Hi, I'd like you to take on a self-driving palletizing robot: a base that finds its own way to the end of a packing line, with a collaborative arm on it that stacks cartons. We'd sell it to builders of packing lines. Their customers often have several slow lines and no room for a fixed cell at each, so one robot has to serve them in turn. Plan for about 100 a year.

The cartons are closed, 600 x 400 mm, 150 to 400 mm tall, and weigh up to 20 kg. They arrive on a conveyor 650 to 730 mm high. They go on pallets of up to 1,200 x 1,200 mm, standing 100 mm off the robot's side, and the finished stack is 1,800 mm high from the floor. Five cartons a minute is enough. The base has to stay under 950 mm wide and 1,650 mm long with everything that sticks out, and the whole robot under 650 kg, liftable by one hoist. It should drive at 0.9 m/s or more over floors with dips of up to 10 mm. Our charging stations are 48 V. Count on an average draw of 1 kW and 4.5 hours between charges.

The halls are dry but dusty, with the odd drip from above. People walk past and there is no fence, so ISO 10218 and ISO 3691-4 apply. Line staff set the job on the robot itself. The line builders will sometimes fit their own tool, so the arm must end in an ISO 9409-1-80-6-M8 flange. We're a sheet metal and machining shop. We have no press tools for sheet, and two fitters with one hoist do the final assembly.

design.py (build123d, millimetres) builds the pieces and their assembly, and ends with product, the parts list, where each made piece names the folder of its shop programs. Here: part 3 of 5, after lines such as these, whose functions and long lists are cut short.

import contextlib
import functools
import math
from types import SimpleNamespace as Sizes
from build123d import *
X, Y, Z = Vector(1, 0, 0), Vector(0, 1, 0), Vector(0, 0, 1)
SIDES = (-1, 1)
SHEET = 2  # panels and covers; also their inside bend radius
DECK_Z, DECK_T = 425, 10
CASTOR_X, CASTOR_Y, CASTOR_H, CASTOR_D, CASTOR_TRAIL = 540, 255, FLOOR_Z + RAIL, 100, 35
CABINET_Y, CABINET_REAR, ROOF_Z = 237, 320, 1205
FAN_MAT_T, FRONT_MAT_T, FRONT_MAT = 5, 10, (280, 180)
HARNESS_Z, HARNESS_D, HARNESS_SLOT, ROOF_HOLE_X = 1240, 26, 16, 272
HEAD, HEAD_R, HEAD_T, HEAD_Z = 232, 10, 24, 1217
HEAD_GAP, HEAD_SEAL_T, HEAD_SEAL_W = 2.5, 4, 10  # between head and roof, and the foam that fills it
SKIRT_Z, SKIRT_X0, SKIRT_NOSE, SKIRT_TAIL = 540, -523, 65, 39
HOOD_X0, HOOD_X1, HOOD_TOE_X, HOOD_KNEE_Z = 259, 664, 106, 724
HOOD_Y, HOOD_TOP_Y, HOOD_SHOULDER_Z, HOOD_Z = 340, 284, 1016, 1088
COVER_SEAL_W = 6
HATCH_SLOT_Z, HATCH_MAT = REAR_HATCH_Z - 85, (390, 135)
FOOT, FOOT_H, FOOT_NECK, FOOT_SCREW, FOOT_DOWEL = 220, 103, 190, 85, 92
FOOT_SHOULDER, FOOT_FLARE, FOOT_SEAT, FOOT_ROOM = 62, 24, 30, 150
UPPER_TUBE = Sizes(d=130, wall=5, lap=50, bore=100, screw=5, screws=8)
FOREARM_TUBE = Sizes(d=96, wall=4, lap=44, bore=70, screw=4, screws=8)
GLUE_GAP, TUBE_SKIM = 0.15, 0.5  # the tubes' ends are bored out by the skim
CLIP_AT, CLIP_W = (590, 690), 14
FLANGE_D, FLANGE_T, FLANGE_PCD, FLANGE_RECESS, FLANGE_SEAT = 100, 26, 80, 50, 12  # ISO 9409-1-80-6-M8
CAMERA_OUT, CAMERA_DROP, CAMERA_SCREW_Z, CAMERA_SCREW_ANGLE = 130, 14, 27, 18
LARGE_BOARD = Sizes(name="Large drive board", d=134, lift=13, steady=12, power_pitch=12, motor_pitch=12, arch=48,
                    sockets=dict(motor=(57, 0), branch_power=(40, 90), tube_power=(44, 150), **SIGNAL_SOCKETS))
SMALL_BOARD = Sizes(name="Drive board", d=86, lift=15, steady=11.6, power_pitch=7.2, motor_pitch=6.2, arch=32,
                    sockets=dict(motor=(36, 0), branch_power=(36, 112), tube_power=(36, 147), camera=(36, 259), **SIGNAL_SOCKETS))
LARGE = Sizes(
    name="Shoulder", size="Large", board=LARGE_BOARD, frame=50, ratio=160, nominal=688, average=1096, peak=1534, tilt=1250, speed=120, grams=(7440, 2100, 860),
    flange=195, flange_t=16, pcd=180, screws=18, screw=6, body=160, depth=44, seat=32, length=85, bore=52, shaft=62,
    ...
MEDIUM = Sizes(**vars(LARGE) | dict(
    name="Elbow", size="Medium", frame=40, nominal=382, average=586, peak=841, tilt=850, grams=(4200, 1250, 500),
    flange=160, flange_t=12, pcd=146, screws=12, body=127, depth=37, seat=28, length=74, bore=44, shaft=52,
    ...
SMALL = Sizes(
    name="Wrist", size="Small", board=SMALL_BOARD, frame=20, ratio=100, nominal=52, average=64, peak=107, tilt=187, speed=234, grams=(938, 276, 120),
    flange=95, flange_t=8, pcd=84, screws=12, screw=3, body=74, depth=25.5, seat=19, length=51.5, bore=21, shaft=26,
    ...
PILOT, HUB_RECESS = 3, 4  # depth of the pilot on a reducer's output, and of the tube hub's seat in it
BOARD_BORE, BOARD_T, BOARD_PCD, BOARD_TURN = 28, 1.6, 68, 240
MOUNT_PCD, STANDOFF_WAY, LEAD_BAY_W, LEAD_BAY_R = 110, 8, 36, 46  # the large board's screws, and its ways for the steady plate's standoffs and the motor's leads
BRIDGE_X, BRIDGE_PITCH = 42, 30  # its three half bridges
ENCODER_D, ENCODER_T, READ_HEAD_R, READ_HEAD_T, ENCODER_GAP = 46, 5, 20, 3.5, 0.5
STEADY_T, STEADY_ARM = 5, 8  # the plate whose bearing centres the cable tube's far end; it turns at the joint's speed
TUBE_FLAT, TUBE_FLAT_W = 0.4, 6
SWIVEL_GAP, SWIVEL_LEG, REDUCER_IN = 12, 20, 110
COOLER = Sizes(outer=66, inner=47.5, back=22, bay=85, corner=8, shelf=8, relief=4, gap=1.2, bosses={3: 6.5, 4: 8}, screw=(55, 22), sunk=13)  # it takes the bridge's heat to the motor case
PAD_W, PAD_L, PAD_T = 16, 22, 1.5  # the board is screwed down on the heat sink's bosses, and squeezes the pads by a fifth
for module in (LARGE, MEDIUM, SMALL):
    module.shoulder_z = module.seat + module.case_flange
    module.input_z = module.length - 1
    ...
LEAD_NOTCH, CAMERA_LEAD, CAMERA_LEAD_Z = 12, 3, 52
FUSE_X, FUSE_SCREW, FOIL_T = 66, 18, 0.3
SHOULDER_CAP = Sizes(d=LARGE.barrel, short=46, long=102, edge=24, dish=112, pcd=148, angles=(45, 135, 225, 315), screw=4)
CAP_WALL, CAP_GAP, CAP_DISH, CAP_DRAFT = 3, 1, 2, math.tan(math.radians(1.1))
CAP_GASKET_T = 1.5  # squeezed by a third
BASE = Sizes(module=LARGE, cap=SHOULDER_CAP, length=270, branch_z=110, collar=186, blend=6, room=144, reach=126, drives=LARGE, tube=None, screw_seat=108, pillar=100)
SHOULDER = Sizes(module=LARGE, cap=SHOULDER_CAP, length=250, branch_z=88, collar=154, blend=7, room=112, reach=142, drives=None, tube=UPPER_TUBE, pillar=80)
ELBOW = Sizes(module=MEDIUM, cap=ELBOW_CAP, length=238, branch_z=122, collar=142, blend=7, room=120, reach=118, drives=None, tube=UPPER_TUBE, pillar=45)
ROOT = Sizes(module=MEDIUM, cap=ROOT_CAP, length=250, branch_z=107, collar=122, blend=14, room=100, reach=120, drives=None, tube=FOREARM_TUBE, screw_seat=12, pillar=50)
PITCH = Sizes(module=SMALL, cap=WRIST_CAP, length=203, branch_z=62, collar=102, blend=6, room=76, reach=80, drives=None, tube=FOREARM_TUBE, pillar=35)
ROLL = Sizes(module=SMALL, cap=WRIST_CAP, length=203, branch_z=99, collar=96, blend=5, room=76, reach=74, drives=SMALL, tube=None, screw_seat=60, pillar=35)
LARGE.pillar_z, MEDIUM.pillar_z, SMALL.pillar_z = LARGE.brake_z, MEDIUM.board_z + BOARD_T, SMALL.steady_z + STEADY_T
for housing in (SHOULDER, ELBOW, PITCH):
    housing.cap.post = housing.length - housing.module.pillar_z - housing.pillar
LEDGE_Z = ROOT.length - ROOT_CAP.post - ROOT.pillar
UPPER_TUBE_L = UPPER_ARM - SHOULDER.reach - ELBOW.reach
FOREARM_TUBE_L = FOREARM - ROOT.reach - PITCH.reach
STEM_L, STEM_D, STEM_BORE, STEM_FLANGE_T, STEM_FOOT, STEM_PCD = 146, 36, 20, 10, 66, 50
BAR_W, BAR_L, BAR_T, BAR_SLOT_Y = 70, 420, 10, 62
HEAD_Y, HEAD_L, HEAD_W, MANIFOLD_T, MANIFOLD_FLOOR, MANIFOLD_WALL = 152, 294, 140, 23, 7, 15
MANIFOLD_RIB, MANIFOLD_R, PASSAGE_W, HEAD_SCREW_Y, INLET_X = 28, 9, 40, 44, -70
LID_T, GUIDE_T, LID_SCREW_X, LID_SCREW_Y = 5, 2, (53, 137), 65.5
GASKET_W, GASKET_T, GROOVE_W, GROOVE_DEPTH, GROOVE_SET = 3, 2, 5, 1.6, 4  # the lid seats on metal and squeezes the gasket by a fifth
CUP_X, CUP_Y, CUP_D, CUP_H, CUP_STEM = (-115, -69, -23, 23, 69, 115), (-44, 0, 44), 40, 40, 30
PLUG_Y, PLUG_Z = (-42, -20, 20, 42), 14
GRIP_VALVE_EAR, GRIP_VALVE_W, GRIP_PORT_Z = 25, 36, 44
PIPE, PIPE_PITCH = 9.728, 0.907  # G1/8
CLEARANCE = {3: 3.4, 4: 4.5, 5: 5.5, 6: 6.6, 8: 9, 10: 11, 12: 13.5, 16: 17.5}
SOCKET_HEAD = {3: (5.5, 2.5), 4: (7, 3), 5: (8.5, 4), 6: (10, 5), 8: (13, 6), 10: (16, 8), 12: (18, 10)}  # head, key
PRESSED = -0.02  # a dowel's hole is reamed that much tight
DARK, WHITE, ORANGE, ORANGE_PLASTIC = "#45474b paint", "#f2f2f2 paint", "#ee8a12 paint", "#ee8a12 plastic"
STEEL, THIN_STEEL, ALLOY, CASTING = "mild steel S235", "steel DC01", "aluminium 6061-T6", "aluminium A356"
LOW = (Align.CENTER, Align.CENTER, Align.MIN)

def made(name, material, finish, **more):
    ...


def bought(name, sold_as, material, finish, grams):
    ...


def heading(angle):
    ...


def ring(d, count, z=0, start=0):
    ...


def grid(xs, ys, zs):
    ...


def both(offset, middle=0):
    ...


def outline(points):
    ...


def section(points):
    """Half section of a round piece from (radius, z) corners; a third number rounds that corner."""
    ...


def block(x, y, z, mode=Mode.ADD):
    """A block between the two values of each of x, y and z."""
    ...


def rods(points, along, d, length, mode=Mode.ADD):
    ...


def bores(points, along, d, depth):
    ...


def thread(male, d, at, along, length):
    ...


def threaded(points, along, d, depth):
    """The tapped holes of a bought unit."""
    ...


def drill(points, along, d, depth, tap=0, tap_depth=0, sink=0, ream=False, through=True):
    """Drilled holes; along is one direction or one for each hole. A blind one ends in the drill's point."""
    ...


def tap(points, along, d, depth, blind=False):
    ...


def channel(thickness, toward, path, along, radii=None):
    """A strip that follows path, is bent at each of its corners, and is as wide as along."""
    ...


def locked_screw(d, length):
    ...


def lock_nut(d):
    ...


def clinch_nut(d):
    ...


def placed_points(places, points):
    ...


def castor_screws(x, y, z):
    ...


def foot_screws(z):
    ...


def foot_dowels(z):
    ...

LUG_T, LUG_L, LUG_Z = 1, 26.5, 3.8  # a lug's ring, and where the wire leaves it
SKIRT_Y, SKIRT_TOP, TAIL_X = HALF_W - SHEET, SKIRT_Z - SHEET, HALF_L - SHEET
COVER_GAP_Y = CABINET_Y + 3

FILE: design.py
@bought("Hatch filter", f"washable filter mat G2, {HATCH_MAT[0]} x {HATCH_MAT[1]} x {FRONT_MAT_T}, on a self-adhesive hook-and-loop border", "foam", "#77787c foam", 31)
def make_hatch_filter():
    with BuildPart() as part:
        block((-FRONT_MAT_T, 0), both(HATCH_MAT[0] / 2), both(HATCH_MAT[1] / 2))
    return part.part


COVER_TAPE = f"self-adhesive pre-compressed foam sealing tape {COVER_SEAL_W} wide, for joints of 1 to {HEAD_SEAL_T}, cut to length"


@bought("Cover seal", COVER_TAPE, "foam", "grey foam", 7)
def make_cover_seal():
    """It sticks to a wall of the cabinet, and swells against the orange cover's edge."""
    gap, nose = COVER_GAP_Y - CABINET_Y, SKIRT_X0 - SKIRT_NOSE
    edge = [(nose, DECK_Z + SHEET), (nose, SKIRT_TOP - SKIRT_NOSE), (SKIRT_X0, SKIRT_TOP), (HOOD_TOE_X, SKIRT_TOP), (HOOD_X0, HOOD_KNEE_Z), (HOOD_X0, HOOD_Z), (CABINET_REAR - 1, HOOD_Z)]
    with BuildPart() as part:
        add(channel(COVER_SEAL_W, -X, [(x + SHEET, -gap / 2, z - SHEET) for x, z in edge], Y * gap, dict.fromkeys(range(5), SHEET)))
    return part.part


@bought("Rear cover seal", COVER_TAPE, "foam", "grey foam", 1)
def make_rear_cover_seal():
    with BuildPart() as part:
        block((0, 1), both(CABINET_Y), (-SHEET, COVER_SEAL_W - SHEET))
    return part.part


# ---------------------------------------------------------------- arm housings and caps

# The foundry delivers the housings heat treated to T6

def rim_plane(housing, gap=0):
    """The slanted joint between a housing and its cap, which is deepest opposite the branch."""
    cap = housing.cap
    return Plane((0, 0, housing.length - (cap.short + cap.long) / 2 + gap), x_dir=Y, z_dir=(cap.short - cap.long, 0, cap.d))


def barrel(module, start=0, end=300):
    """The outside of a joint's barrel: it draws in toward its mouth, on an arc."""
    r, mouth = module.barrel / 2, module.mouth / 2
    with BuildSketch(Plane.XZ) as half:
        with BuildLine():
            Polyline((mouth, start), (0, start), (0, end), (r, end), (r, start + module.taper))
            TangentArc((r, start + module.taper), (mouth, start), tangent=(0, -1))
        make_face()
    return Solid.revolve(half.sketch.face(), 360, Axis.Z).rotate(Axis.Z, 180)


def branch_plane(housing):
    """x of the housing is z here."""
    return Plane((0, 0, housing.branch_z), x_dir=Z, z_dir=X)


def about_branch(housing, points):
    return branch_plane(housing).location * Solid.revolve(section(points), 360, Axis.Z)


def branch_face(housing):
    return housing.reach if housing.tube else housing.reach - housing.drives.nose - 1


def mouth_z(housing):
    return housing.module.nose + 1 if housing is ROOT else 0


def housing_skin(housing, stock=0):
    """Barrel and branch, blended; with stock, the branch is that much longer."""
    r, end = housing.collar / 2, branch_face(housing)
    lip = housing.tube.d / 2 + 1.5 if housing.tube else r
    collar = [(r, end - 1.6 * (r - lip)), (lip, end)] if r - lip > 2 else []
    with BuildPart() as part:
        add(barrel(housing.module, mouth_z(housing)))
        add(about_branch(housing, [(0, 0), (r, 0), *collar, (lip if collar else r, end + 20), (0, end + 20)]))
        fillet([e for e in part.edges(Select.NEW) if e.geom_type == GeomType.BSPLINE], housing.blend)
        split(bisect_by=Plane.YZ.offset(end + stock), keep=Keep.BOTTOM)
    return part.part


def housing_room(housing, stock=0):
    """The cored room; stock is what is left on the bores that are machined."""
    m = housing.module
    r, end, low_branch = m.barrel / 2 - m.wall - (m is SMALL), branch_face(housing), housing is SHOULDER or housing is PITCH
    if housing is ROOT:
        floor, ledge = housing.screw_seat + 3, housing.cap.pcd / 2 - 9
        wall = [(m.way / 2 - stock, -60), (m.way / 2 - stock, floor), (r - 14, floor, 5), (r - 4, floor + 11, 5), (r, 60), (r, LEDGE_Z - 28, 5),
                (ledge, LEDGE_Z - 16), (ledge, LEDGE_Z + stock), (r, LEDGE_Z + stock, stock), (r, 330)]
    else:
        back = m.shoulder_z + m.bulkhead
        room, register, shoulder = m.flange / 2 + 0.5 - stock, m.skirt / 2 + 0.03 - stock, m.shoulder_z - stock
        wall = [(room, -60), (room, shoulder, stock), (register + 0.5, shoulder), (register, shoulder + 0.5), (register, back), (r - 3, back), (r, back + 3), (r, 330)]
    with BuildPart() as part:
        if housing.tube:
            rise = max(0, m.shoulder_z + m.bulkhead + 2 - housing.branch_z + housing.room / 2) if low_branch else 0
            add(Pos(0, 0, rise / 2) * about_branch(housing, [(0, 0), (housing.room / 2, 0), (housing.room / 2, end - 26), (housing.tube.bore / 2 - rise / 2 - 1, end - 10), (0, end - 10)]))
            add(about_branch(housing, [(0, 0), (housing.tube.bore / 2, 0), (housing.tube.bore / 2, end + housing.tube.lap + 50), (0, end + housing.tube.lap + 50)]))
        else:
            way, floor = housing.drives.way / 2 - stock, housing.screw_seat - 3
            add(about_branch(housing, [(0, 0), (housing.room / 2, 0), (housing.room / 2, floor - 6), (housing.room / 2 - 6, floor), (way, floor), (way, end + 60), (0, end + 60)]))
        if low_branch:
            Cylinder(r, back + 3, align=LOW, mode=Mode.SUBTRACT)  # the bulkhead runs on through the branch
        if housing is BASE:
            block(both(r + 20), both(r), (0, back + 3), Mode.SUBTRACT)
        add(Solid.revolve(section([(0, -60), *wall, (0, 330)]), 360, Axis.Z).rotate(Axis.Z, 180))
    return part.part


def hub_profile(module, face):
    """The hub that carries a seal and takes a reducer's output in its pilot, from the face that the output lies on."""
    r, pilot = module.hub / 2, module.out / 2 + 0.02
    return [(0, face - module.nose - 2), (r, face - module.nose - 2), (r, face + PILOT - 0.8), (r - 0.8, face + PILOT), (pilot + 0.5, face + PILOT), (pilot, face + PILOT - 0.5), (pilot, face), (0, face)]


def tube_screws(tube, z, radius):
    """Where the screws of a tube's end enter, and the ways that they point."""
    points = ring(2 * radius, tube.screws, z, 180 / tube.screws)
    return points, [Vector(-p.X, -p.Y, 0).normalized() for p in points]


def spigot_d(tube):
    return tube.d - 2 * (tube.wall - TUBE_SKIM + GLUE_GAP)


def camera_screws(out=0):
    m = SMALL
    sweep = (m.taper ** 2 + ((m.barrel - m.mouth) / 2) ** 2) / (m.barrel - m.mouth)
    radius = m.barrel / 2 - sweep + math.sqrt(sweep ** 2 - (m.taper - CAMERA_SCREW_Z) ** 2)
    ways = [heading(90 + a) for a in both(CAMERA_SCREW_ANGLE)]
    return [w * (radius + out) + Z * CAMERA_SCREW_Z for w in ways], [-w for w in ways]


def lead_notch(module):
    """A wrist motor's leads lie in this notch of the register while the module slides in."""
    return heading(module.lead_angle) * (module.skirt / 2 + 2) + Z * module.shoulder_z


def fuse_screws(z):
    return grid(FUSE_X, both(FUSE_SCREW), z)


def driver_holes(housing):
    """Through the wall behind them, a straight driver reaches the screws of the next joint's output."""
    out, r = housing.drives, housing.module.barrel / 2
    screws = placed_points([branch_plane(housing).location], ring(out.out_pcd, out.out_screws, 0, 180 / out.out_screws))
    return [Vector(-math.sqrt(r ** 2 - max(abs(p.Y) - out.driver / 2, 0) ** 2), p.Y, p.Z) for p in screws]


def joint_housing(housing):
    m, branch = housing.module, branch_plane(housing)
    on_branch = lambda points: placed_points([branch.location], points)
    with BuildPart() as part:
        add(housing_skin(housing))
        split(bisect_by=rim_plane(housing), keep=Keep.BOTTOM)
        if housing.tube:
            r, end = spigot_d(housing.tube) / 2, housing.reach + housing.tube.lap
            add(about_branch(housing, [(0, housing.reach - 1), (r, housing.reach - 1), (r, end - 1), (r - 1, end), (0, end)]))
        else:
            add(about_branch(housing, hub_profile(housing.drives, housing.reach)))
        if housing is ROOT:
            revolve(section([(r, -z) for r, z in hub_profile(m, 0)]), Axis.Z)
        add(housing_room(housing), mode=Mode.SUBTRACT)
        if housing is ROOT:
            bores([Z * housing.screw_seat], Z, seat_d(m), 4)
            drill(ring(m.out_pcd, m.out_screws), Z, CLEARANCE[m.out_screw], housing.screw_seat)
            tap(cap_posts(housing.cap, LEDGE_Z) + fuse_screws(LEDGE_Z), -Z, housing.cap.screw, 10, blind=True)
        else:
            tap(ring(m.pcd, m.screws, m.shoulder_z, 180 / m.screws), Z, m.screw, m.bulkhead)
        if m is SMALL:
            with BuildSketch(Plane(lead_notch(m), x_dir=heading(m.lead_angle), z_dir=Z)):
                with Locations((-LEAD_NOTCH / 2, 0)):
                    SlotCenterToCenter(LEAD_NOTCH, LEAD_NOTCH)
            extrude(amount=m.bulkhead + 1, mode=Mode.SUBTRACT)
        if housing.tube:
            points, ways = tube_screws(housing.tube, housing.reach + housing.tube.lap / 2, spigot_d(housing.tube) / 2)
            tap(on_branch(points), [p - branch.origin for p in on_branch(ways)], housing.tube.screw, (spigot_d(housing.tube) - housing.tube.bore) / 2 + 0.5)
        else:
            out = housing.drives
            bores(on_branch([Z * housing.screw_seat]), -X, seat_d(out), 4)
            drill(on_branch(ring(out.out_pcd, out.out_screws, housing.reach, 180 / out.out_screws)), -X, CLEARANCE[out.out_screw], housing.reach - housing.screw_seat)
            drill(driver_holes(housing), X, out.driver, m.wall + out.driver)
        if housing is ROLL:
            tap(*camera_screws(), 3, 8, blind=True)
            drill([Vector(0, m.barrel / 2, CAMERA_LEAD_Z)], -Y, CAMERA_LEAD + 2, m.wall + 1.5)
    return part.part


def seat_d(module):
    """The back face on which an output's screw heads bear."""
    return module.out_pcd + SOCKET_HEAD[module.out_screw][0] + 2


@made("Base housing", CASTING, WHITE)
def make_base_housing():
    return joint_housing(BASE)


@made("Shoulder housing", CASTING, WHITE)
def make_shoulder_housing():
    return joint_housing(SHOULDER)


@made("Elbow housing", CASTING, WHITE)
def make_elbow_housing():
    return joint_housing(ELBOW)


@made("Forearm root", CASTING, WHITE)
def make_forearm_root():
    return joint_housing(ROOT)


@made("Wrist housing", CASTING, WHITE)
def make_wrist_housing():
    return joint_housing(PITCH)


@made("Flange housing", CASTING, WHITE)
def make_flange_housing():
    return joint_housing(ROLL)


def cap_posts(cap, z):
    return [heading(a) * cap.pcd / 2 + Z * z for a in cap.angles]


def cap_body(cap, inset):
    """A cap's crown, its face on z = 0: drawn in a little, rounded, slightly domed, and with a dish in the middle."""
    r, top, lean, dish = cap.d / 2 - inset, -inset, 0.03 * cap.d, cap.dish / 2 + inset / 2
    skirt = lambda z: (r - (z + cap.long) * CAP_DRAFT, z)
    corners = [(0, -cap.long - 9), skirt(-cap.long - 9), skirt(-cap.short - 4), (r - lean, top - lean / 2, cap.edge - inset), (dish + 2, top), (dish, top), (dish - CAP_DISH, top - CAP_DISH), (0, top - CAP_DISH)]
    return Solid.revolve(section(corners), 360, Axis.Z)


def cap_plane(housing):
    return Plane(Pos(0, 0, -housing.length) * rim_plane(housing, CAP_GAP).location)


def cap_well(cap, wall, z):
    """A screw's well with that much wall, down to z."""
    r = SOCKET_HEAD[cap.screw][0] / 2 + 0.4 + wall
    return [Solid.make_cone(r, r - z * CAP_DRAFT, -z, Plane(at)) for at in cap_posts(cap, z)]


def cap_outside(cap):
    holes = [Solid.make_cylinder(CLEARANCE[cap.screw] / 2, CAP_WALL, Plane(at)) for at in cap_posts(cap, -cap.post)]
    return cap_body(cap, 0).cut(*cap_well(cap, 0, CAP_WALL - cap.post), *holes)


def cap_room(cap):
    return cap_body(cap, CAP_WALL).cut(*cap_well(cap, 1.9, -cap.post))


def joint_cap(housing):
    with BuildPart() as part:
        add(cap_outside(housing.cap))
        add(cap_room(housing.cap), mode=Mode.SUBTRACT)
        split(bisect_by=cap_plane(housing), keep=Keep.TOP)
    return part.part


@made("Shoulder cap", "ABS", ORANGE_PLASTIC)
def make_shoulder_cap():
    return joint_cap(SHOULDER)


@made("Elbow cap", "ABS", ORANGE_PLASTIC)
def make_elbow_cap():
    return joint_cap(ELBOW)


@made("Forearm cap", "ABS", ORANGE_PLASTIC)
def make_forearm_cap():
    return joint_cap(ROOT)


@made("Wrist cap", "ABS", ORANGE_PLASTIC)
def make_wrist_cap():
    return joint_cap(PITCH)


def cap_gasket(housing):
    """It sticks to the housing's rim, and the cap's edge presses on it."""
    r = housing.cap.d / 2
    with BuildPart() as part:
        Cylinder(r - 0.5, housing.length, align=LOW)
        Hole(r - 4.5)
        split(bisect_by=rim_plane(housing), keep=Keep.TOP)
        split(bisect_by=rim_plane(housing, CAP_GASKET_T), keep=Keep.BOTTOM)
    return part.part


def cover_foil(housing):
    """It shuts the driver's holes."""
    r, out = housing.module.barrel / 2, housing.drives
    half = out.out_pcd / 2 + out.driver / 2 + 2
    with BuildPart() as part:
        with BuildSketch(Plane.XY.offset(housing.branch_z)):
            Circle(r + FOIL_T)
            Circle(r, mode=Mode.SUBTRACT)
            with Locations((-r, 0)):
                Rectangle(r, 2 * half + 6, mode=Mode.INTERSECT)
        extrude(amount=half, both=True)
    return part.part


for name, housing in (("Base", BASE), ("Shoulder", SHOULDER), ("Elbow", ELBOW), ("Forearm", ROOT), ("Wrist", PITCH)):
    bought(f"{name} cap gasket", f"self-adhesive closed-cell foam tape 4 x {CAP_GASKET_T}, cut to length", "foam", "#c9c9c9 foam", 1)(functools.partial(cap_gasket, housing))
for name, housing in (("Base", BASE), ("Flange", ROLL)):
    bought(f"{name} cover foil", f"self-adhesive polyester cover {FOIL_T} thick, white, cut to size", "PET", "#f2f2f2 plastic", housing.drives.driver - 3)(functools.partial(cover_foil, housing))


SINK = 0.4  # how far the tubes' screws lie under the skin


def arm_tube_profile(tube, length):
    """Drawn tube; each end is bored for its spigot."""
    r, bore, deep = tube.d / 2, tube.d / 2 - tube.wall, tube.lap + 2
    end = [(bore, deep + TUBE_SKIM), (bore + TUBE_SKIM, deep), (bore + TUBE_SKIM, 0.5), (bore + TUBE_SKIM + 0.5, 0), (r, 0)]
    return end + [(x, length - z) for x, z in end[::-1]]


def arm_tube(tube, length):
    with BuildPart() as part:
        revolve(section(arm_tube_profile(tube, length)), Axis.Z)
        for z in (tube.lap / 2, length - tube.lap / 2):
            drill(*tube_screws(tube, z, tube.d / 2), CLEARANCE[tube.screw], tube.wall + 0.5, sink=2.24 * tube.screw + 2 * SINK)
    return part.part


@made("Upper arm tube", ALLOY, WHITE)
def make_upper_arm_tube():
    return arm_tube(UPPER_TUBE, UPPER_TUBE_L)

@made("Forearm tube", ALLOY, WHITE)
def make_forearm_tube():
    return arm_tube(FOREARM_TUBE, FOREARM_TUBE_L)


FOOT_PLUG = Sizes(w=78, h=24, z=24, depth=8, r=6, t=4, screw=31)
FOOT_WEB, FOOT_WAY, FOOT_R, FOOT_SINK, FOOT_BLEND, FOOT_SLOPE = 18, 50, 24, 21, 8, 1.5


@made("Arm foot", ALLOY, WHITE)
def make_arm_foot():
    m, neck, face = LARGE, FOOT_NECK / 2, FOOT_H - LARGE.nose - 1
    flare = FOOT_FLARE * FOOT_SLOPE
    with BuildPart() as part:
        revolve(section([(0, 0), (FOOT, 0), (FOOT, FOOT_SHOULDER - FOOT_FLARE), (neck + flare, FOOT_SHOULDER - FOOT_FLARE, FOOT_BLEND), (neck, FOOT_SHOULDER, FOOT_BLEND), (neck, face), (0, face)]), Axis.Z)
        with BuildSketch():
            RectangleRounded(FOOT, FOOT, FOOT_R)
        extrude(amount=FOOT_H, mode=Mode.INTERSECT)
        revolve(section(hub_profile(m, FOOT_H)), Axis.Z)
        bores([Vector()], Z, FOOT_ROOM, FOOT_H - FOOT_WEB)
        bores([Vector()], Z, FOOT_WAY, FOOT_H)
        bores(foot_screws(FOOT_SEAT), Z, FOOT_SINK, FOOT_H)
        with BuildSketch(Plane.XZ.offset(FOOT / 2)):
            with Locations((0, FOOT_PLUG.z)):
                RectangleRounded(FOOT_PLUG.w, FOOT_PLUG.h, FOOT_PLUG.r)
        extrude(amount=-FOOT_PLUG.depth, mode=Mode.SUBTRACT)
        bores([Vector(FOOT / 2, 0, HARNESS_Z - HEAD_Z)], -X, HARNESS_D, 45)
        drill([Vector(0, FOOT_PLUG.depth - FOOT / 2, FOOT_PLUG.z)], Y, 12, 30)
        tap(grid(both(FOOT_PLUG.screw), FOOT_PLUG.depth - FOOT / 2, FOOT_PLUG.z), Y, 3, 8, blind=True)
        drill(foot_screws(0), Z, CLEARANCE[12], FOOT_SEAT)
        drill(ring(m.out_pcd, m.out_screws, FOOT_H), -Z, CLEARANCE[m.out_screw], FOOT_WEB)
        drill(foot_dowels(0), Z, 8.05, 13, ream=True, through=False)
    return part.part


@bought("Foot socket", "rectangular service socket 76 x 22 with cover", "aluminium", "#2a2b2d paint", 40)
def make_foot_socket():
    with BuildPart() as part:
        with BuildSketch():
            RectangleRounded(FOOT_PLUG.w - 2, FOOT_PLUG.h - 2, FOOT_PLUG.r - 1)
        extrude(amount=FOOT_PLUG.t)
        Box(44, 12, 6, align=LOW)
        bores(grid(both(FOOT_PLUG.screw), 0, 0), Z, CLEARANCE[3], FOOT_PLUG.t)
    return part.part


@bought("Harness bush", "rubber cable bush for a hole of 26, bore 23, 37 long", "rubber EPDM", "black rubber", 6)
def make_harness_bush():
    r = HARNESS_D / 2
    return turned([(r - 1.5, 1), (r - 1.5, -37), (r + 0.2, -37), (r + 0.2, 0), (r + 2, 0), (r + 2, 1)])


@bought("Hose clip", "hook-and-loop strap clamp 96 with an eye for a tool's hose", "webbing", "black webbing", 20)
def make_hose_clip():
    r = FOREARM_TUBE.d / 2
    with BuildPart() as part:
        with BuildSketch():
            Circle(r + 3)
            with Locations((r + 12, 0)):
                Circle(12)
                Circle(6, mode=Mode.SUBTRACT)
            Circle(r, mode=Mode.SUBTRACT)
        extrude(amount=CLIP_W / 2, both=True)
    return part.part


CAMERA_WEB = 6


@made("Camera bracket", "PA12", WHITE)
def make_camera_bracket():
    """A saddle on the last housing, in that housing's coordinates."""
    with BuildPart() as part:
        with BuildSketch(Plane.XY.offset(CAMERA_SCREW_Z - 12)):
            Circle(SMALL.barrel / 2 + 4)
            with Locations((0, 60)):
                Rectangle(60, 60, mode=Mode.INTERSECT)
        extrude(amount=24)
        with BuildSketch(Plane.YZ):
            Polygon((56, CAMERA_SCREW_Z - 12), (80, CAMERA_SCREW_Z - 12), (CAMERA_OUT - 30, -CAMERA_DROP + 36), (CAMERA_OUT - 18, -CAMERA_DROP + 36), (CAMERA_OUT - 18, CAMERA_SCREW_Z + 12), (56, CAMERA_SCREW_Z + 12), align=None)
        extrude(amount=7, both=True)
        block(both(20), (CAMERA_OUT - 18 - CAMERA_WEB, CAMERA_OUT - 18), (-CAMERA_DROP - 24, CAMERA_SCREW_Z + 12))
        add(barrel(SMALL), mode=Mode.SUBTRACT)
        for at, way in zip(*camera_screws(4)):
            bores([at], way, CLEARANCE[3], 6)
            bores([at], -way, 7, 6)
        bores(grid(both(13), CAMERA_OUT - 18, -CAMERA_DROP - 14), -Y, CLEARANCE[3], CAMERA_WEB)
    return part.part


@bought("Camera", "code-reading camera with lens and ring light, 24 V 3 W, CAN", "aluminium", WHITE, 150)
def make_camera():
    with BuildPart() as part:
        block(both(20), both(18, CAMERA_OUT), (-CAMERA_DROP - 34, -CAMERA_DROP + 30))
        fillet(part.edges().filter_by(Axis.Z), 2)
        threaded(grid(both(13), CAMERA_OUT - 18, -CAMERA_DROP - 14), Y, 3, 7)
    return part.part


@bought("Camera lens", "code-reading camera with lens and ring light, 24 V 3 W, CAN", "glass", "black plastic", 60)
def make_camera_lens():
    with BuildPart() as part:
        rods([Vector(0, CAMERA_OUT, -CAMERA_DROP - 34)], -Z, 36, 14)
        bores([Vector(0, CAMERA_OUT, -CAMERA_DROP - 48)], Z, 24, 3)
    return part.part


# ---------------------------------------------------------------- joint modules

def hub_d(module):
    return module.shaft + 5


def case_profile(m):
    """The motor case: it sits on the reducer's body and carries stator and rear bearing."""
    skirt, body, stator, seat = m.skirt / 2, m.body / 2 + 0.015, m.stator / 2 + 0.025, m.bearing[1] / 2 + 0.01
    step, ledge, floor = m.seat + m.depth + 1, m.stack_z + m.stack, m.wall_z + m.bearing[2] + 0.5  # the reducer sets the shaft's height, not this bearing
    waist = [(skirt, step + 6), (m.waist / 2, step + 6), (m.waist / 2, m.wall_z), (skirt, m.wall_z)] if m.waist else []
    return [(body + 0.5, m.seat), (m.flange / 2, m.seat), (m.flange / 2, m.shoulder_z), (skirt, m.shoulder_z), *waist, (skirt, m.brake_z - 0.8), (skirt - 0.8, m.brake_z),
            (seat - 2, m.brake_z), (seat - 2, floor), (seat, floor), (seat, m.wall_z + 0.5), (seat + 0.5, m.wall_z), (stator - m.rim + 0.5, m.wall_z),
            (stator - m.rim + 0.5, ledge), (stator, ledge), (stator, step + 0.5), (stator + 0.5, step), (body, step), (body, m.seat + 0.5)]


def lead_holes(m):
    """Where the motor's three leads leave the case, and the ways out: through the end wall, or all by one hole in the side wall of a wrist's case."""
    if m is SMALL:
        return [heading(m.lead_angle) * m.skirt / 2 + Z * (m.wall_z - 4)], [heading(m.lead_angle)]
    return [heading(m.lead_angle + k * (m.lead + 6)) * m.lead_r + Z * m.brake_z for k in (-1, 0, 1)], [Z] * 3


def lead_wall(m):
    return (m.skirt - m.stator) / 2 + m.rim - 0.5 if m is SMALL else m.end_wall


def cooler_screws(z):
    return grid(COOLER.screw[0], both(COOLER.screw[1]), z)


def bridge_screws(z):
    """One on each side of every half bridge."""
    return grid(BRIDGE_X, both(BRIDGE_PITCH / 2) + both(1.5 * BRIDGE_PITCH), z)


def board_mounts(z):
    """The large board's screws in the heat sink's ends, and those in its three standoffs."""
    _, first, *between, last = ring(MOUNT_PCD, 6, z)
    return [first, last], between


def motor_case(m):
    with BuildPart() as part:
        revolve(section(case_profile(m)), Axis.Z)
        drill(ring(m.pcd, m.screws, m.seat, 180 / m.screws), Z, CLEARANCE[m.screw], m.case_flange)
        tap(brake_screws(m, m.brake_z), -Z, m.brake_screw, m.end_wall)
        if m is not SMALL:
            tap(placed_points([Rot(0, 0, BOARD_TURN)], cooler_screws(m.brake_z) + board_mounts(m.brake_z)[1]), -Z, 4, 10, blind=True)
        if m is LARGE:
            tap(cap_posts(SHOULDER_CAP, m.brake_z), -Z, 4, 10, blind=True)
        points, ways = lead_holes(m)
        drill(points, [-way for way in ways], m.bush + 2, lead_wall(m) + (m is SMALL))
    return part.part


def journal(m):
    """The bearing's seat, k5: its diameter, where it starts and where it ends."""
    return m.bearing[0] + 0.01, m.wall_z, m.wall_z + m.bearing[2]


def shaft_profile(m, stock=0):
    """The hollow rotor shaft: a spigot in the reducer's input, the rotor's seat, the journal with that much stock, and a stub for brake and encoder."""
    spigot, rotor, stub, bore, (d, start, stop) = m.bore / 2 - 0.01, m.rotor / 2 - 0.015, m.bearing[0] / 2 - 0.03, m.shaft_bore / 2, journal(m)
    disc, end, step = m.input_z + m.disc_t, m.shaft_z, d / 2 + (1.2 if m is SMALL else 2)
    return [(bore, m.input_z - 4), (spigot - 0.4, m.input_z - 4), (spigot, m.input_z - 3.6), (spigot, m.input_z), (rotor + 2, m.input_z), (rotor + 2, m.stack_z), (rotor, m.stack_z),
            (rotor, disc - 0.5), (rotor - 0.5, disc), (step, disc), (step, start), (d / 2 + stock, start), (d / 2 + stock, stop), (stub, stop + 0.5), (stub, end - 0.5), (stub - 0.5, end), (bore, end)]


def flat_r(m):
    return m.bearing[0] / 2 - m.flat


def rotor_shaft(m):
    with BuildPart() as part:
        revolve(section(shaft_profile(m)), Axis.Z)
        for side in SIDES:  # two flats carry the brake's torque
            block((side * flat_r(m), side * m.bearing[0]), both(m.bearing[0]), (m.flat_z, m.shaft_z), Mode.SUBTRACT)
        drill(ring(m.input_pcd, 6, m.input_z), Z, CLEARANCE[m.input_screw], m.disc_t)
    return part.part


def gap_ring_profile(m):
    lip, seal = m.flange / 2 + 0.45, m.seal[0] / 2
    return [(seal + 0.5, -m.nose), (m.neck / 2, -m.nose), (m.mouth / 2, -1), (m.mouth / 2, 0), (lip, 0), (lip, 5.5), (lip - 0.5, 6), (lip - 2.5, 6), (lip - 2.5, 2), (seal - 2, 2),
            (seal - 2, m.seal[1] - m.nose), (seal, m.seal[1] - m.nose), (seal, 0.5 - m.nose)]


def tube_hub_profile(m):
    r, bore = hub_d(m) / 2 - 0.02, m.tube[0] / 2 + 0.1
    return [(bore + 0.5, 0), (r, 0), (r, HUB_RECESS - 0.4), (r - 0.4, HUB_RECESS), (bore + 1.7, HUB_RECESS), (bore + 1.7, 16), (bore, 16), (bore, 0.5)]


def turned(profile):
    with BuildPart() as part:
        revolve(section(profile), Axis.Z)
    return part.part


def sleeve(outer, inner, z0, z1):
    return turned([(inner / 2, z0), (outer / 2, z0), (outer / 2, z1), (inner / 2, z1)])


def cable_tube_profile(m):
    """Drawn tube; its far end is turned for the output's encoder ring and the steady bearing."""
    r, bore, seat, step, top = m.tube[0] / 2, m.tube[0] / 2 - m.tube[1], m.steady[0] / 2 - 0.01, m.output_ring_z - 2, m.tube_z
    return [(bore, 0), (r, 0), (r, step), (seat, step), (seat, top - 0.3), (seat - 0.3, top), (bore + 0.4, top), (bore, top - 0.4)]


def tube_flat_r(m):
    return m.steady[0] / 2 - TUBE_FLAT


def cable_tube(m):
    with BuildPart() as part:
        revolve(section(cable_tube_profile(m)), Axis.Z)
        block((-tube_flat_r(m), -m.tube[0]), both(m.tube[0]), both(TUBE_FLAT_W / 2, m.output_ring_z + ENCODER_T / 2), Mode.SUBTRACT)  # for the ring's set screw
    return part.part


def steady_plate(m):
    with BuildPart() as part:
        with BuildSketch():
            Circle(m.steady[1] / 2 + 4)
            for at in board_holes(0):
                SlotCenterPoint(tuple(at / 2)[:2], tuple(at)[:2], STEADY_ARM)
        extrude(amount=STEADY_T)
        Hole(m.steady[1] / 2 + 0.015)
        drill(board_holes(STEADY_T), -Z, CLEARANCE[3], STEADY_T)
    return part.part


@made("Shoulder motor case", ALLOY, "aluminium")
def make_shoulder_motor_case():
    return motor_case(LARGE)


@made("Elbow motor case", ALLOY, "aluminium")
def make_elbow_motor_case():
    return motor_case(MEDIUM)


@made("Wrist motor case", ALLOY, "aluminium")
def make_wrist_motor_case():
    return motor_case(SMALL)


@made("Shoulder rotor shaft", "steel C45", "bright steel")
def make_shoulder_rotor_shaft():
    return rotor_shaft(LARGE)


@made("Elbow rotor shaft", "steel C45", "bright steel")
def make_elbow_rotor_shaft():
    return rotor_shaft(MEDIUM)


@made("Wrist rotor shaft", "steel C45", "bright steel")
def make_wrist_rotor_shaft():
    return rotor_shaft(SMALL)


@made("Shoulder gap ring", ALLOY, WHITE)
def make_shoulder_gap_ring():
    return turned(gap_ring_profile(LARGE))


@made("Elbow gap ring", ALLOY, WHITE)
def make_elbow_gap_ring():
    return turned(gap_ring_profile(MEDIUM))


@made("Wrist gap ring", ALLOY, WHITE)
def make_wrist_gap_ring():
    return turned(gap_ring_profile(SMALL))


@made("Shoulder tube hub", ALLOY, "aluminium")
def make_shoulder_tube_hub():
    return turned(tube_hub_profile(LARGE))


@made("Elbow tube hub", ALLOY, "aluminium")
def make_elbow_tube_hub():
    return turned(tube_hub_profile(MEDIUM))


@made("Wrist tube hub", ALLOY, "aluminium")
def make_wrist_tube_hub():
    return turned(tube_hub_profile(SMALL))


@made("Shoulder cable tube", ALLOY, "aluminium")
def make_shoulder_cable_tube():
    return cable_tube(LARGE)


@made("Elbow cable tube", ALLOY, "aluminium")
def make_elbow_cable_tube():
    return cable_tube(MEDIUM)


@made("Wrist cable tube", ALLOY, "aluminium")
def make_wrist_cable_tube():
    return cable_tube(SMALL)


@made("Large steady plate", ALLOY, "aluminium")
def make_large_steady_plate():
    return steady_plate(LARGE)


@made("Small steady plate", ALLOY, "aluminium")
def make_small_steady_plate():
    return steady_plate(SMALL)


COOLER_H = LARGE.brake_t + LARGE_BOARD.lift


@made("Heat sink", ALLOY, "aluminium")
def make_heat_sink():
    """It stands on the motor case, on thermal paste, and reaches over the brake to the board's switches; x is the board's."""
    c, land = COOLER, COOLER_H - COOLER.gap
    with BuildPart() as part:
        with BuildSketch():
            Circle(c.outer)
            split(bisect_by=Plane.YZ.offset(c.back))
            RectangleRounded(2 * BRIDGE_X - PAD_W, c.bay, c.corner, mode=Mode.SUBTRACT)  # room for the parts under the board
        extrude(amount=land)
        Cylinder(c.inner, COOLER_H - c.shelf, align=LOW, mode=Mode.SUBTRACT)
        block((BRIDGE_X + PAD_W / 2, c.outer), both(c.outer), (COOLER_H - c.relief, land), Mode.SUBTRACT)  # and for the motor header's pins
        for points, d in ((bridge_screws(COOLER_H), 3), (board_mounts(COOLER_H)[0], 4)):
            rods(points, -Z, c.bosses[d], c.gap)
        tap(bridge_screws(COOLER_H)[:2], -Z, 3, c.shelf)
        tap(bridge_screws(COOLER_H)[2:], -Z, 3, c.shelf, blind=True)
        tap(board_mounts(COOLER_H)[0], -Z, 4, 10, blind=True)
        bores(cooler_screws(COOLER_H), -Z, 8, c.sunk)
        drill(cooler_screws(0), Z, CLEARANCE[4], COOLER_H - c.sunk)
    return part.part


@bought("Thermal pad", f"soft silicone gap pad 6 W/mK, {PAD_L} x {PAD_W} x {PAD_T}, insulating, self-adhesive", "silicone", "#8d93a8 silicone", 1.6)
def make_thermal_pad():
    with BuildPart() as part:
        Box(PAD_W, PAD_L, PAD_T, align=LOW)
    return part.part


def board_holes(z):
    return ring(BOARD_PCD, 3, z, 60)


@made("Drive board", "FR4", "green")
def make_drive_board():
    with BuildPart() as part:
        Cylinder(SMALL_BOARD.d / 2, BOARD_T, align=LOW)
        Hole(BOARD_BORE / 2)
        bores(board_holes(0), Z, 3.2, BOARD_T)
    return part.part


@made("Large drive board", "FR4", "green")
def make_large_drive_board():
    with BuildPart() as part:
        with BuildSketch():
            Circle(LARGE_BOARD.d / 2)
            with Locations((0, -LARGE_BOARD.d / 2)):
                RectangleRounded(LEAD_BAY_W, LARGE_BOARD.d - 2 * LEAD_BAY_R, 4, mode=Mode.SUBTRACT)
        extrude(amount=BOARD_T)
        Hole(BOARD_BORE / 2)
        bores(board_holes(0), Z, STANDOFF_WAY, BOARD_T)
        bores(bridge_screws(0), Z, 3.2, BOARD_T)
        bores(sum(board_mounts(0), []), Z, 4.3, BOARD_T)
    return part.part


def reducer_body(m):
    back, flange = m.seat + m.depth, m.seat - m.flange_t
    with BuildPart() as part:
        revolve(section([(m.out / 2 + 0.1, PILOT + 1), (m.body / 2, PILOT + 1), (m.body / 2, flange), (m.flange / 2, flange), (m.flange / 2, m.seat), (m.body / 2, m.seat), (m.body / 2, back - 0.8), (m.body / 2 - 0.8, back),
                         (m.shaft / 2 + 0.1, back), (m.shaft / 2 + 0.1, m.seat - 2), (m.out / 2 + 0.1, m.seat - 2)]), Axis.Z)
        bores(ring(m.pcd, m.screws, flange, 180 / m.screws), Z, CLEARANCE[m.screw], m.flange_t)
    return part.part


def reducer_output(m):
    with BuildPart() as part:
        revolve(section([(hub_d(m) / 2, 0), (m.out / 2 - 0.5, 0), (m.out / 2, 0.5), (m.out / 2, m.seat - 2.1), (m.shaft / 2 + 0.1, m.seat - 2.1), (m.shaft / 2 + 0.1, HUB_RECESS), (hub_d(m) / 2, HUB_RECESS)]), Axis.Z)
        threaded(ring(m.out_pcd, m.out_screws), Z, m.out_screw, 2 * m.out_screw)
    return part.part


def reducer_input(m):
    collar = m.seat + m.depth + 0.4
    with BuildPart() as part:
        revolve(section([(m.bore / 2, HUB_RECESS + 1), (m.shaft / 2, HUB_RECESS + 1), (m.shaft / 2, collar), (m.input / 2, collar), (m.input / 2, m.input_z), (m.bore / 2, m.input_z)]), Axis.Z)
        threaded(ring(m.input_pcd, 6, m.input_z), -Z, m.input_screw, 5.5)
    return part.part


def stator(m):
    r, copper, air, top = m.stator / 2, m.stator / 2 - m.rim - 0.5, m.air / 2, m.stack_z + m.stack
    return turned([(air, m.stack_z), (air + 1, m.stack_z), (air + 1, m.stack_z - m.winding), (copper, m.stack_z - m.winding), (copper, m.stack_z), (r, m.stack_z),
                   (r, top), (copper, top), (copper, top + m.winding), (air + 1, top + m.winding), (air + 1, top), (air, top)])


def brake_screws(m, z):
    return ring(BOARD_PCD - 8 if m is SMALL else BOARD_PCD + 10, 3, z)


def brake_body(m):
    hub, disc = m.bearing[0] / 2 + 4.5, brake_screws(m, 0)[0].X - 5
    with BuildPart() as part:
        revolve(section([(hub, 0), (m.brake / 2, 0), (m.brake / 2, m.brake_t), (hub, m.brake_t), (hub, 6), (disc, 6), (disc, 3), (hub, 3)]), Axis.Z)
        bores(brake_screws(m, 0), Z, CLEARANCE[m.brake_screw], m.brake_t)
        threaded(board_holes(m.brake_t), -Z, 3, 7)
    return part.part


def brake_disc(m):
    """Its hub slides on the shaft's flats, between their shoulder and the encoder ring."""
    hub, disc, low, top = m.bearing[0] / 2 + 4, brake_screws(m, 0)[0].X - 5.5, m.flat_z - m.brake_z, m.motor_ring_z - m.brake_z - 0.2
    with BuildPart() as part:
        revolve(section([(0, low), (hub, low), (hub, 3.05), (disc, 3.05), (disc, 5.95), (hub, 5.95), (hub, top), (0, top)]), Axis.Z)
        with BuildSketch():
            Circle(m.bearing[0] / 2)
            Rectangle(2 * flat_r(m) + 0.08, 2 * hub, mode=Mode.INTERSECT)
        extrude(amount=top, mode=Mode.SUBTRACT)
    return part.part


def encoder_ring(bore):
    with BuildPart() as part:
        add(sleeve(ENCODER_D, bore, 0, ENCODER_T))
        threaded([Vector(-ENCODER_D / 2, 0, ENCODER_T / 2)], X, 3, (ENCODER_D - bore) / 2 + 0.3)
    return part.part


def swivel(d):
    with BuildPart() as part:
        Sphere(0.75 * d)
        for way in (X, -Z):
            rods([Vector()], way, 1.5 * d, SWIVEL_LEG)
        for way in (X, -Z):
            bores([way * SWIVEL_LEG], -way, d, SWIVEL_LEG - 0.6 * d)
    return part.part


def lead_bush(name, bore, length):
    bought(name, f"rubber cable bush for a hole of {bore + 2}, bore {bore}, {length:.0f} long", "silicone", "black rubber", 0.3)(lambda: sleeve(bore + 2.2, bore, -length - 0.3, -0.3))


def ball_bearing(name, d, outer, width):
    bearing, middle = f"thin section ball bearing {d} x {outer} x {width}, sealed", (d + outer) / 2
    bought(f"{name} inner ring", bearing, "bearing steel", "bright steel", d * width // 21)(lambda: sleeve(middle - 0.05, d, 0, width))
    bought(f"{name} outer ring", bearing, "bearing steel", "bright steel", d * width // 14)(lambda: sleeve(outer, middle + 0.05, 0, width))


def list_module_units(m):
    reducer = (f"strain wave reducer, high-torque series, hollow unit {m.frame}, {m.ratio} to 1, {m.average} N m average limit, {m.nominal} N m nominal, {m.peak} N m peak, "
               f"bore {m.bore}, with a crossed roller bearing for {m.tilt} N m")
    motor = f"frameless torque motor {m.stator} x {m.stack}, bore {m.rotor}, {m.torque} N m, 48 V {m.amps} A, {m.speed * m.ratio // 6} rpm"
    brake = f"flat spring-applied holding brake {m.brake_nm} N m, 48 V, bore {m.bearing[0]} with two flats, {m.brake} x {m.brake_t}"
    bought(f"{m.name} reducer", reducer, "alloy steel", "grey steel", m.grams[0])(lambda: reducer_body(m))
    bought(f"{m.name} reducer output", reducer, "bearing steel", "bright steel", m.grams[1])(lambda: reducer_output(m))
    bought(f"{m.name} wave generator", reducer, "alloy steel", "bright steel", m.grams[2])(lambda: reducer_input(m))
    bought(f"{m.name} stator", motor, "laminated steel and copper", "copper", m.motor_grams[0])(lambda: stator(m))
    bought(f"{m.name} rotor", motor, "steel ring with magnets", "nickel", m.motor_grams[1])(lambda: sleeve(m.air - 1.2, m.rotor, m.stack_z, m.stack_z + m.stack))
    bought(f"{m.name} seal", f"rotary shaft seal {m.hub} x {m.seal[0]} x {m.seal[1]}", "rubber NBR", "black rubber", m.hub // 6)(lambda: sleeve(m.seal[0] + 0.3, m.hub, -m.nose, m.seal[1] - m.nose))
    bought(f"{m.size} brake", brake, "steel", "zinc steel", m.brake_grams[0])(lambda: brake_body(m))
    bought(f"{m.size} brake disc", brake, "steel with linings", "black", m.brake_grams[1])(lambda: brake_disc(m))
    lead_bush(f"{m.name} lead bush", m.bush, lead_wall(m))


def list_shaft_units(m):
    """Bearings, encoder rings and hose swivel; the shoulder's and the elbow's are the same."""
    d, seat, hose = m.bearing[0], m.steady[0], m.lines[0][0]
    ball_bearing(f"{m.size} bearing", *m.bearing)
    ball_bearing(f"{m.size} steady bearing", *m.steady)
    bought(f"{m.size} motor encoder ring", f"magnetic encoder ring {ENCODER_D}, bore {d}, incremental, for a set screw", "steel", "black", 35)(lambda: encoder_ring(d))
    bought(f"{m.size} output encoder ring", f"magnetic encoder ring {ENCODER_D}, bore {seat}, absolute 19 bit, for a set screw", "steel", "black", 40)(lambda: encoder_ring(seat + 0.01))
    bought(f"{m.size} hose swivel", f"rotary push-in elbow for hose {hose}, on a ball bearing, for vacuum", "PBT and brass", "grey plastic", 4 * hose)(lambda: swivel(hose))


for module in (LARGE, MEDIUM, SMALL):
    list_module_units(module)
for module in (LARGE, SMALL):
    list_shaft_units(module)
lead_bush("Camera lead bush", CAMERA_LEAD, SMALL.wall + 0.5)


@bought("Hose reducer", "push-in reducer from hose 12 to hose 8", "PBT", "grey plastic", 14)
def make_hose_reducer():
    return turned([(6, -20), (9, -20), (9, 0), (7, 4), (7, 20), (4, 20), (4, 0), (6, 0)])


@bought("Wrist fuse", "covered fuse block with a fuse 16 A, 80 V DC, and a through terminal for minus", "PA6 V0", "white plastic", 30)
def make_wrist_fuse():
    with BuildPart() as part:
        Box(18, 2 * FUSE_SCREW + 10, 3, align=LOW)
        Box(18, 2 * FUSE_SCREW - 9, 28, align=LOW)
        bores(grid(0, both(FUSE_SCREW), 0), Z, CLEARANCE[4], 3)
    return part.part


@bought("Encoder head", "magnetic encoder read head 3.3 V, SPI, surface mount", "epoxy", "black plastic", 1)
def make_encoder_head():
    with BuildPart() as part:
        Box(7, 12, READ_HEAD_T, align=LOW)
    return part.part


# ---------------------------------------------------------------- tool flange and gripper; z = 0 is the flange's face

def flange_profile():
    r, way, recess = FLANGE_D / 2, 10, FLANGE_RECESS / 2 + 0.01
    hub = hub_profile(SMALL, FLANGE_T)
    return [(recess + 0.5, 0), (r - 1, 0), (r, 1), (r, hub[0][1] + 0.5), (r - 0.5, hub[0][1] + 1), (hub[1][0], hub[0][1] + 1), *hub[2:-1], (way, FLANGE_T), (way, FLANGE_SEAT), (recess, FLANGE_SEAT), (recess, 0.5)]


def flange_screws(z):
    return ring(FLANGE_PCD, 6, z, 30)


@made("Tool flange", ALLOY, "aluminium")
def make_tool_flange():
    with BuildPart() as part:
        revolve(section(flange_profile()), Axis.Z)
        drill(ring(SMALL.out_pcd, SMALL.out_screws, FLANGE_T), -Z, CLEARANCE[4], FLANGE_T - FLANGE_SEAT)
        tap(flange_screws(0), Z, 8, 12, blind=True)
        drill([X * FLANGE_PCD / 2], Z, 8 + PRESSED, 11, ream=True, through=False)
    return part.part


def stem_profile():
    r, top, foot, pilot, bore = STEM_D / 2, FLANGE_D / 2 - 1, STEM_FOOT / 2, FLANGE_RECESS / 2 - 0.01, STEM_BORE / 2
    return [(bore, -STEM_L), (foot, -STEM_L), (foot, 12 - STEM_L), (r, 12 - STEM_L), (r, -STEM_FLANGE_T), (top, -STEM_FLANGE_T), (top, 0), (pilot, 0), (pilot, 4), (pilot - 0.5, 4.5), (bore, 4.5)]


@made("Gripper stem", ALLOY, "aluminium")
def make_gripper_stem():
    with BuildPart() as part:
        revolve(section(stem_profile()), Axis.Z)
        drill(flange_screws(0), -Z, CLEARANCE[8], STEM_FLANGE_T)
        drill([X * FLANGE_PCD / 2], -Z, 8.05, STEM_FLANGE_T, ream=True)
        tap(ring(STEM_PCD, 4, -STEM_L, 45), Z, 6, 12)
    return part.part


def head_screws(y, z):
    return grid(0, both(HEAD_SCREW_Y, y), z)


def lid_screws(z):
    return grid([side * x for x in LID_SCREW_X for side in SIDES], both(LID_SCREW_Y), z)


def cup_places(z):
    return grid(CUP_X, CUP_Y, z)


@made("Crossbar", ALLOY, "aluminium")
def make_crossbar():
    with BuildPart() as part:
        with BuildSketch():
            RectangleRounded(BAR_W, BAR_L, 10)
            Circle(STEM_BORE / 2 + 2, mode=Mode.SUBTRACT)
            with Locations(*grid(0, both(BAR_SLOT_Y), 0)):
                SlotOverall(44, 30, rotation=90, mode=Mode.SUBTRACT)
        extrude(amount=-BAR_T)
        drill(ring(STEM_PCD, 4, 0, 45), -Z, CLEARANCE[6], BAR_T)
        drill([p for y in both(HEAD_Y) for p in head_screws(y, 0)], -Z, CLEARANCE[8], BAR_T)
        tap(grid(0, both(GRIP_VALVE_EAR, HEAD_Y), 0), -Z, 4, BAR_T)
    return part.part


def chambers():
    """The two vacuum chambers of a manifold, and the passage through the rib between them."""
    length = HEAD_L / 2 - MANIFOLD_WALL - MANIFOLD_RIB / 2
    return [Sizes(x=s * (MANIFOLD_RIB + length) / 2, l=length, w=HEAD_W - 2 * MANIFOLD_WALL) for s in SIDES] + [Sizes(x=0, l=MANIFOLD_RIB + 4 * MANIFOLD_R, w=PASSAGE_W)]


def head_plate(thickness):
    with BuildPart() as part:
        with BuildSketch():
            RectangleRounded(HEAD_L, HEAD_W, 5)
        extrude(amount=thickness)
    return part.part


def seal_line():
    """The gasket's middle line: it goes round both chambers, and leaves every screw outside."""
    x0, x1 = MANIFOLD_RIB / 2 - GROOVE_SET, HEAD_L / 2 - MANIFOLD_WALL + GROOVE_SET
    y0, y1 = PASSAGE_W / 2 + GROOVE_SET, HEAD_W / 2 - MANIFOLD_WALL + GROOVE_SET
    half = [(x1, y1), (x0, y1), (x0, y0), (-x0, y0), (-x0, y1), (-x1, y1)]
    face = outline(half + [(-x, -y) for x, y in half])
    for y, radius in ((y1, MANIFOLD_R + GROOVE_SET), (y0, GROOVE_W + 1)):
        face = face.fillet_2d(radius, [v for v in face.vertices() if abs(abs(v.Y) - y) < 1e-6])
    return face.outer_wire()


def seal_band(width):
    return Face(seal_line().offset_2d(width / 2), [seal_line().offset_2d(-width / 2)])


@made("Manifold", ALLOY, "aluminium")
def make_manifold():
    with BuildPart() as part:
        add(head_plate(MANIFOLD_T))
        with BuildSketch(Plane.XY.offset(MANIFOLD_T)):
            for room in chambers():
                with Locations((room.x, 0)):
                    RectangleRounded(room.l, room.w, MANIFOLD_R)
        extrude(amount=MANIFOLD_FLOOR - MANIFOLD_T, mode=Mode.SUBTRACT)
        extrude(Pos(0, 0, MANIFOLD_T) * seal_band(GROOVE_W), GROOVE_DEPTH, dir=-Z, mode=Mode.SUBTRACT)
        tap(cup_places(MANIFOLD_FLOOR), -Z, PIPE, MANIFOLD_FLOOR)
        tap(lid_screws(MANIFOLD_T), -Z, 4, 10, blind=True)
        tap(head_screws(0, MANIFOLD_T), -Z, 8, 14, blind=True)
        for side in SIDES:
            tap(grid(side * HEAD_L / 2, PLUG_Y, PLUG_Z), -X * side, PIPE, MANIFOLD_WALL + 1)
    return part.part


@made("Manifold gasket", "rubber NBR", "black rubber")
def make_manifold_gasket():
    with BuildPart() as part:
        extrude(seal_band(GASKET_W), GASKET_T, dir=Z)
    return part.part


@made("Manifold lid", ALLOY, "aluminium")
def make_manifold_lid():
    with BuildPart() as part:
        add(head_plate(LID_T))
        drill(lid_screws(LID_T), -Z, CLEARANCE[4], LID_T)
        drill(head_screws(0, LID_T), -Z, CLEARANCE[8], LID_T)
        tap([Vector(INLET_X, 0, LID_T)], -Z, PIPE, LID_T)
    return part.part


@made("Cup plate", ALLOY, "aluminium")
def make_cup_plate():
    with BuildPart() as part:
        add(head_plate(GUIDE_T))
        bores(cup_places(0), Z, 10.2, GUIDE_T)
    return part.part


@bought("Cup stem", "extension G1/8 x 30 with a flow valve that shuts when its cup is not covered", "aluminium", "black anodised aluminium", 14)
def make_cup_stem():
    with BuildPart() as part:
        with BuildSketch():
            RegularPolygon(8.5, 6, major_radius=False)
        extrude(amount=-CUP_STEM)
        Cylinder(PIPE / 2, 7, align=LOW)
        thread(True, PIPE, (0, 0, 0), Z, 7)
        threaded([-Z * CUP_STEM], Z, PIPE, 9)
        Hole(2)
    return part.part


@bought("Suction cup", "vacuum bellows cup 40, G1/8, 2.5 folds", "silicone", "#d8505a silicone", 20)
def make_suction_cup():
    r = CUP_D / 2
    folds = [(8, -6), (r - 2, -12), (11, -17), (r - 2, -23), (11, -29), (r, -CUP_H)]
    with BuildPart() as part:
        revolve(section([(2, 8), (PIPE / 2, 8), (PIPE / 2, 0), (8, 0), *folds, (r - 2, -CUP_H), (8, -30), (8, -12), (2, -9)]), Axis.Z)
        thread(True, PIPE, (0, 0, 0), Z, 8)
    return part.part


@bought("Port plug", "screw plug G1/8 with seal", "PA6", "black plastic", 2)
def make_port_plug():
    with BuildPart() as part:
        revolve(section([(0, -8), (PIPE / 2, -8), (PIPE / 2, 0), (7.5, 0), (7.5, 3), (0, 3)]), Axis.Z)
        with BuildSketch(Plane.XY.offset(3)):
            RegularPolygon(2.5, 6, major_radius=False)
        extrude(amount=-4, mode=Mode.SUBTRACT)
        thread(True, PIPE, (0, 0, 0), -Z, 8)
    return part.part


@bought("Hose fitting", "push-in fitting G1/8 for hose 8", "brass", "nickel", 14)
def make_hose_fitting():
    with BuildPart() as part:
        revolve(section([(3, -6), (PIPE / 2, -6), (PIPE / 2, 0), (7.5, 0), (7.5, 20), (4, 20), (4, 6), (3, 6)]), Axis.Z)
        thread(True, PIPE, (0, 0, 0), -Z, 6)
    return part.part


@bought("Gripper valve", "vacuum distributor with check valve, release valve, vacuum switch and two outlets for hose 8, 24 V 2 W, CAN", "aluminium", "#b9bcc4 paint", 260)
def make_gripper_valve():
    with BuildPart() as part:
        Box(GRIP_VALVE_W, 2 * GRIP_VALVE_EAR + 14, 4, align=LOW)
        Box(GRIP_VALVE_W, GRIP_VALVE_W, 62, align=LOW)
        Cylinder(14, 96, align=LOW)
        rods(grid(-GRIP_VALVE_W / 2, both(9), GRIP_PORT_Z), -X, 14, 8)
        bores(grid(0, both(GRIP_VALVE_EAR), 0), Z, CLEARANCE[4], 4)
    return part.part


# ---------------------------------------------------------------- the order of assembly, which places every copy

PLACES, BODIES, JOINS, ORDER, JOINTS, STOPS, COUPLES, DRIVES = {}, {"chassis": []}, [], [], [], [], [], []
WORLD = Location()
_steps = [ORDER]


def point(frame, at):
    return (frame * Pos(Vector(at))).position


def way_in(frame, way):
    return point(frame, way) - frame.position


def facing(at, out, x_dir=None):
    return Plane(at, x_dir=x_dir, z_dir=out).location


def fit(name, places, body="chassis", frame=WORLD):
    """Places copies of a piece on a body, and gives their names."""
    names = []
    for place in places if isinstance(places, list) else [places]:
        PLACES.setdefault(name, []).append(frame * (place if isinstance(place, Location) else Pos(place)))
        names.append(f"{name}-{len(PLACES[name])}")
    BODIES.setdefault(body, []).extend(names)
    return names


def step(names, way=None, travel=0, frame=WORLD, **more):
    _steps[-1].append({"put": names, **({"from": way_in(frame, way), "travel": travel} if way else {}), **more})
    return names


def put(name, places=WORLD, way=None, travel=0, body="chassis", frame=WORLD):
    return step(fit(name, places, body, frame), way, travel, frame)


def fasten(name, points, out, body="chassis", frame=WORLD, travel=0, then=None):
    """Screws, nuts and panel devices: they come in against out, and before that against then."""
    names, travel = fit(name, [facing(p, out) for p in points], body, frame), travel or int(name.rpartition("x")[2]) + 2
    return step(names, path=[way_in(frame, out) * travel, then]) if then else step(names, out, travel, frame)


def join(these, those, how):
    JOINS.extend([a, b, how] for a in these for b in those)


@contextlib.contextmanager
def group(name, way=None, travel=0, frame=WORLD, **more):
    """What is built aside and then comes in as one."""
    _steps.append([])
    yield
    steps = _steps.pop()
    _steps[-1].append({"group": name, "steps": steps})
    step([f"@{name}"], way, travel, frame, **more)


def hinge(name, on, moves, at, axis, span=None, **more):
    JOINTS.append({"name": name, "type": "hinge", "on": on, "moves": moves, "at": at, "axis": axis, **({"range": span} if span else {}), **more})


def quarter_turn(name, on, at, axis, unit):
    """A bought unit with its own detents and stops."""
    hinge(name, on, name, at, axis, [0, 90], holds_by=unit)
    STOPS.extend({"joint": name, "at": end, "between": unit} for end in (0, 90))


def panel_mount(name, points, out, frame=WORLD, then=None):
    fasten(name, points, out, frame=frame, travel=46)
    fasten("Panel nut", [p - out * SHEET for p in points], -out, frame=frame, travel=42, then=then)


def clinch(d, points, out, sheet, frame=WORLD):
    """Self-clinching nuts, pressed into the face of a sheet that looks toward out."""
    join(fasten(clinch_nut(d), points, out, frame=frame, travel=6), sheet, "press")


def earth_point(at, out, ways, on, body="chassis"):
    """A stud with a lug for each way in which a wire leaves it; gives the lugs' mouths."""
    lugs = [facing(at + out * k * LUG_T, out, way) for k, way in enumerate(ways)]
    join(put("Earth stud", lugs[0], out, 14, body), on, "weld")
    for lug in lugs:
        put("Earth lug", lug, out, 14, body)
    put(lock_nut(6), Z * (1 + LUG_T), Z, 12, body, lugs[-1])
    return [point(lug, (LUG_L, 0, LUG_Z)) for lug in lugs]


def side_name(side):
    return "left" if side > 0 else "right"


WHEELS, EARTH = [], Sizes()


def castor(name, x, side, on):
    at = Vector(x, side * CASTOR_Y, 0)
    axle = at + Vector(CASTOR_TRAIL, 0, CASTOR_D / 2)
    wheel = fit("Castor wheel", facing(axle, Y), f"{name} wheel")
    step(fit("Castor plate", at, on) + fit("Castor fork", at, f"{name} fork") + wheel, -Z, 140)
    fasten(locked_screw(8, 16), castor_screws(x, at.Y, CASTOR_H - 5), -Z, on)
    hinge(f"{name} swivel", on, f"{name} fork", at, Z)
    hinge(f"{name} wheel", f"{name} fork", f"{name} wheel", axle, Y)
    WHEELS.append([f"{name} wheel", wheel[0]])
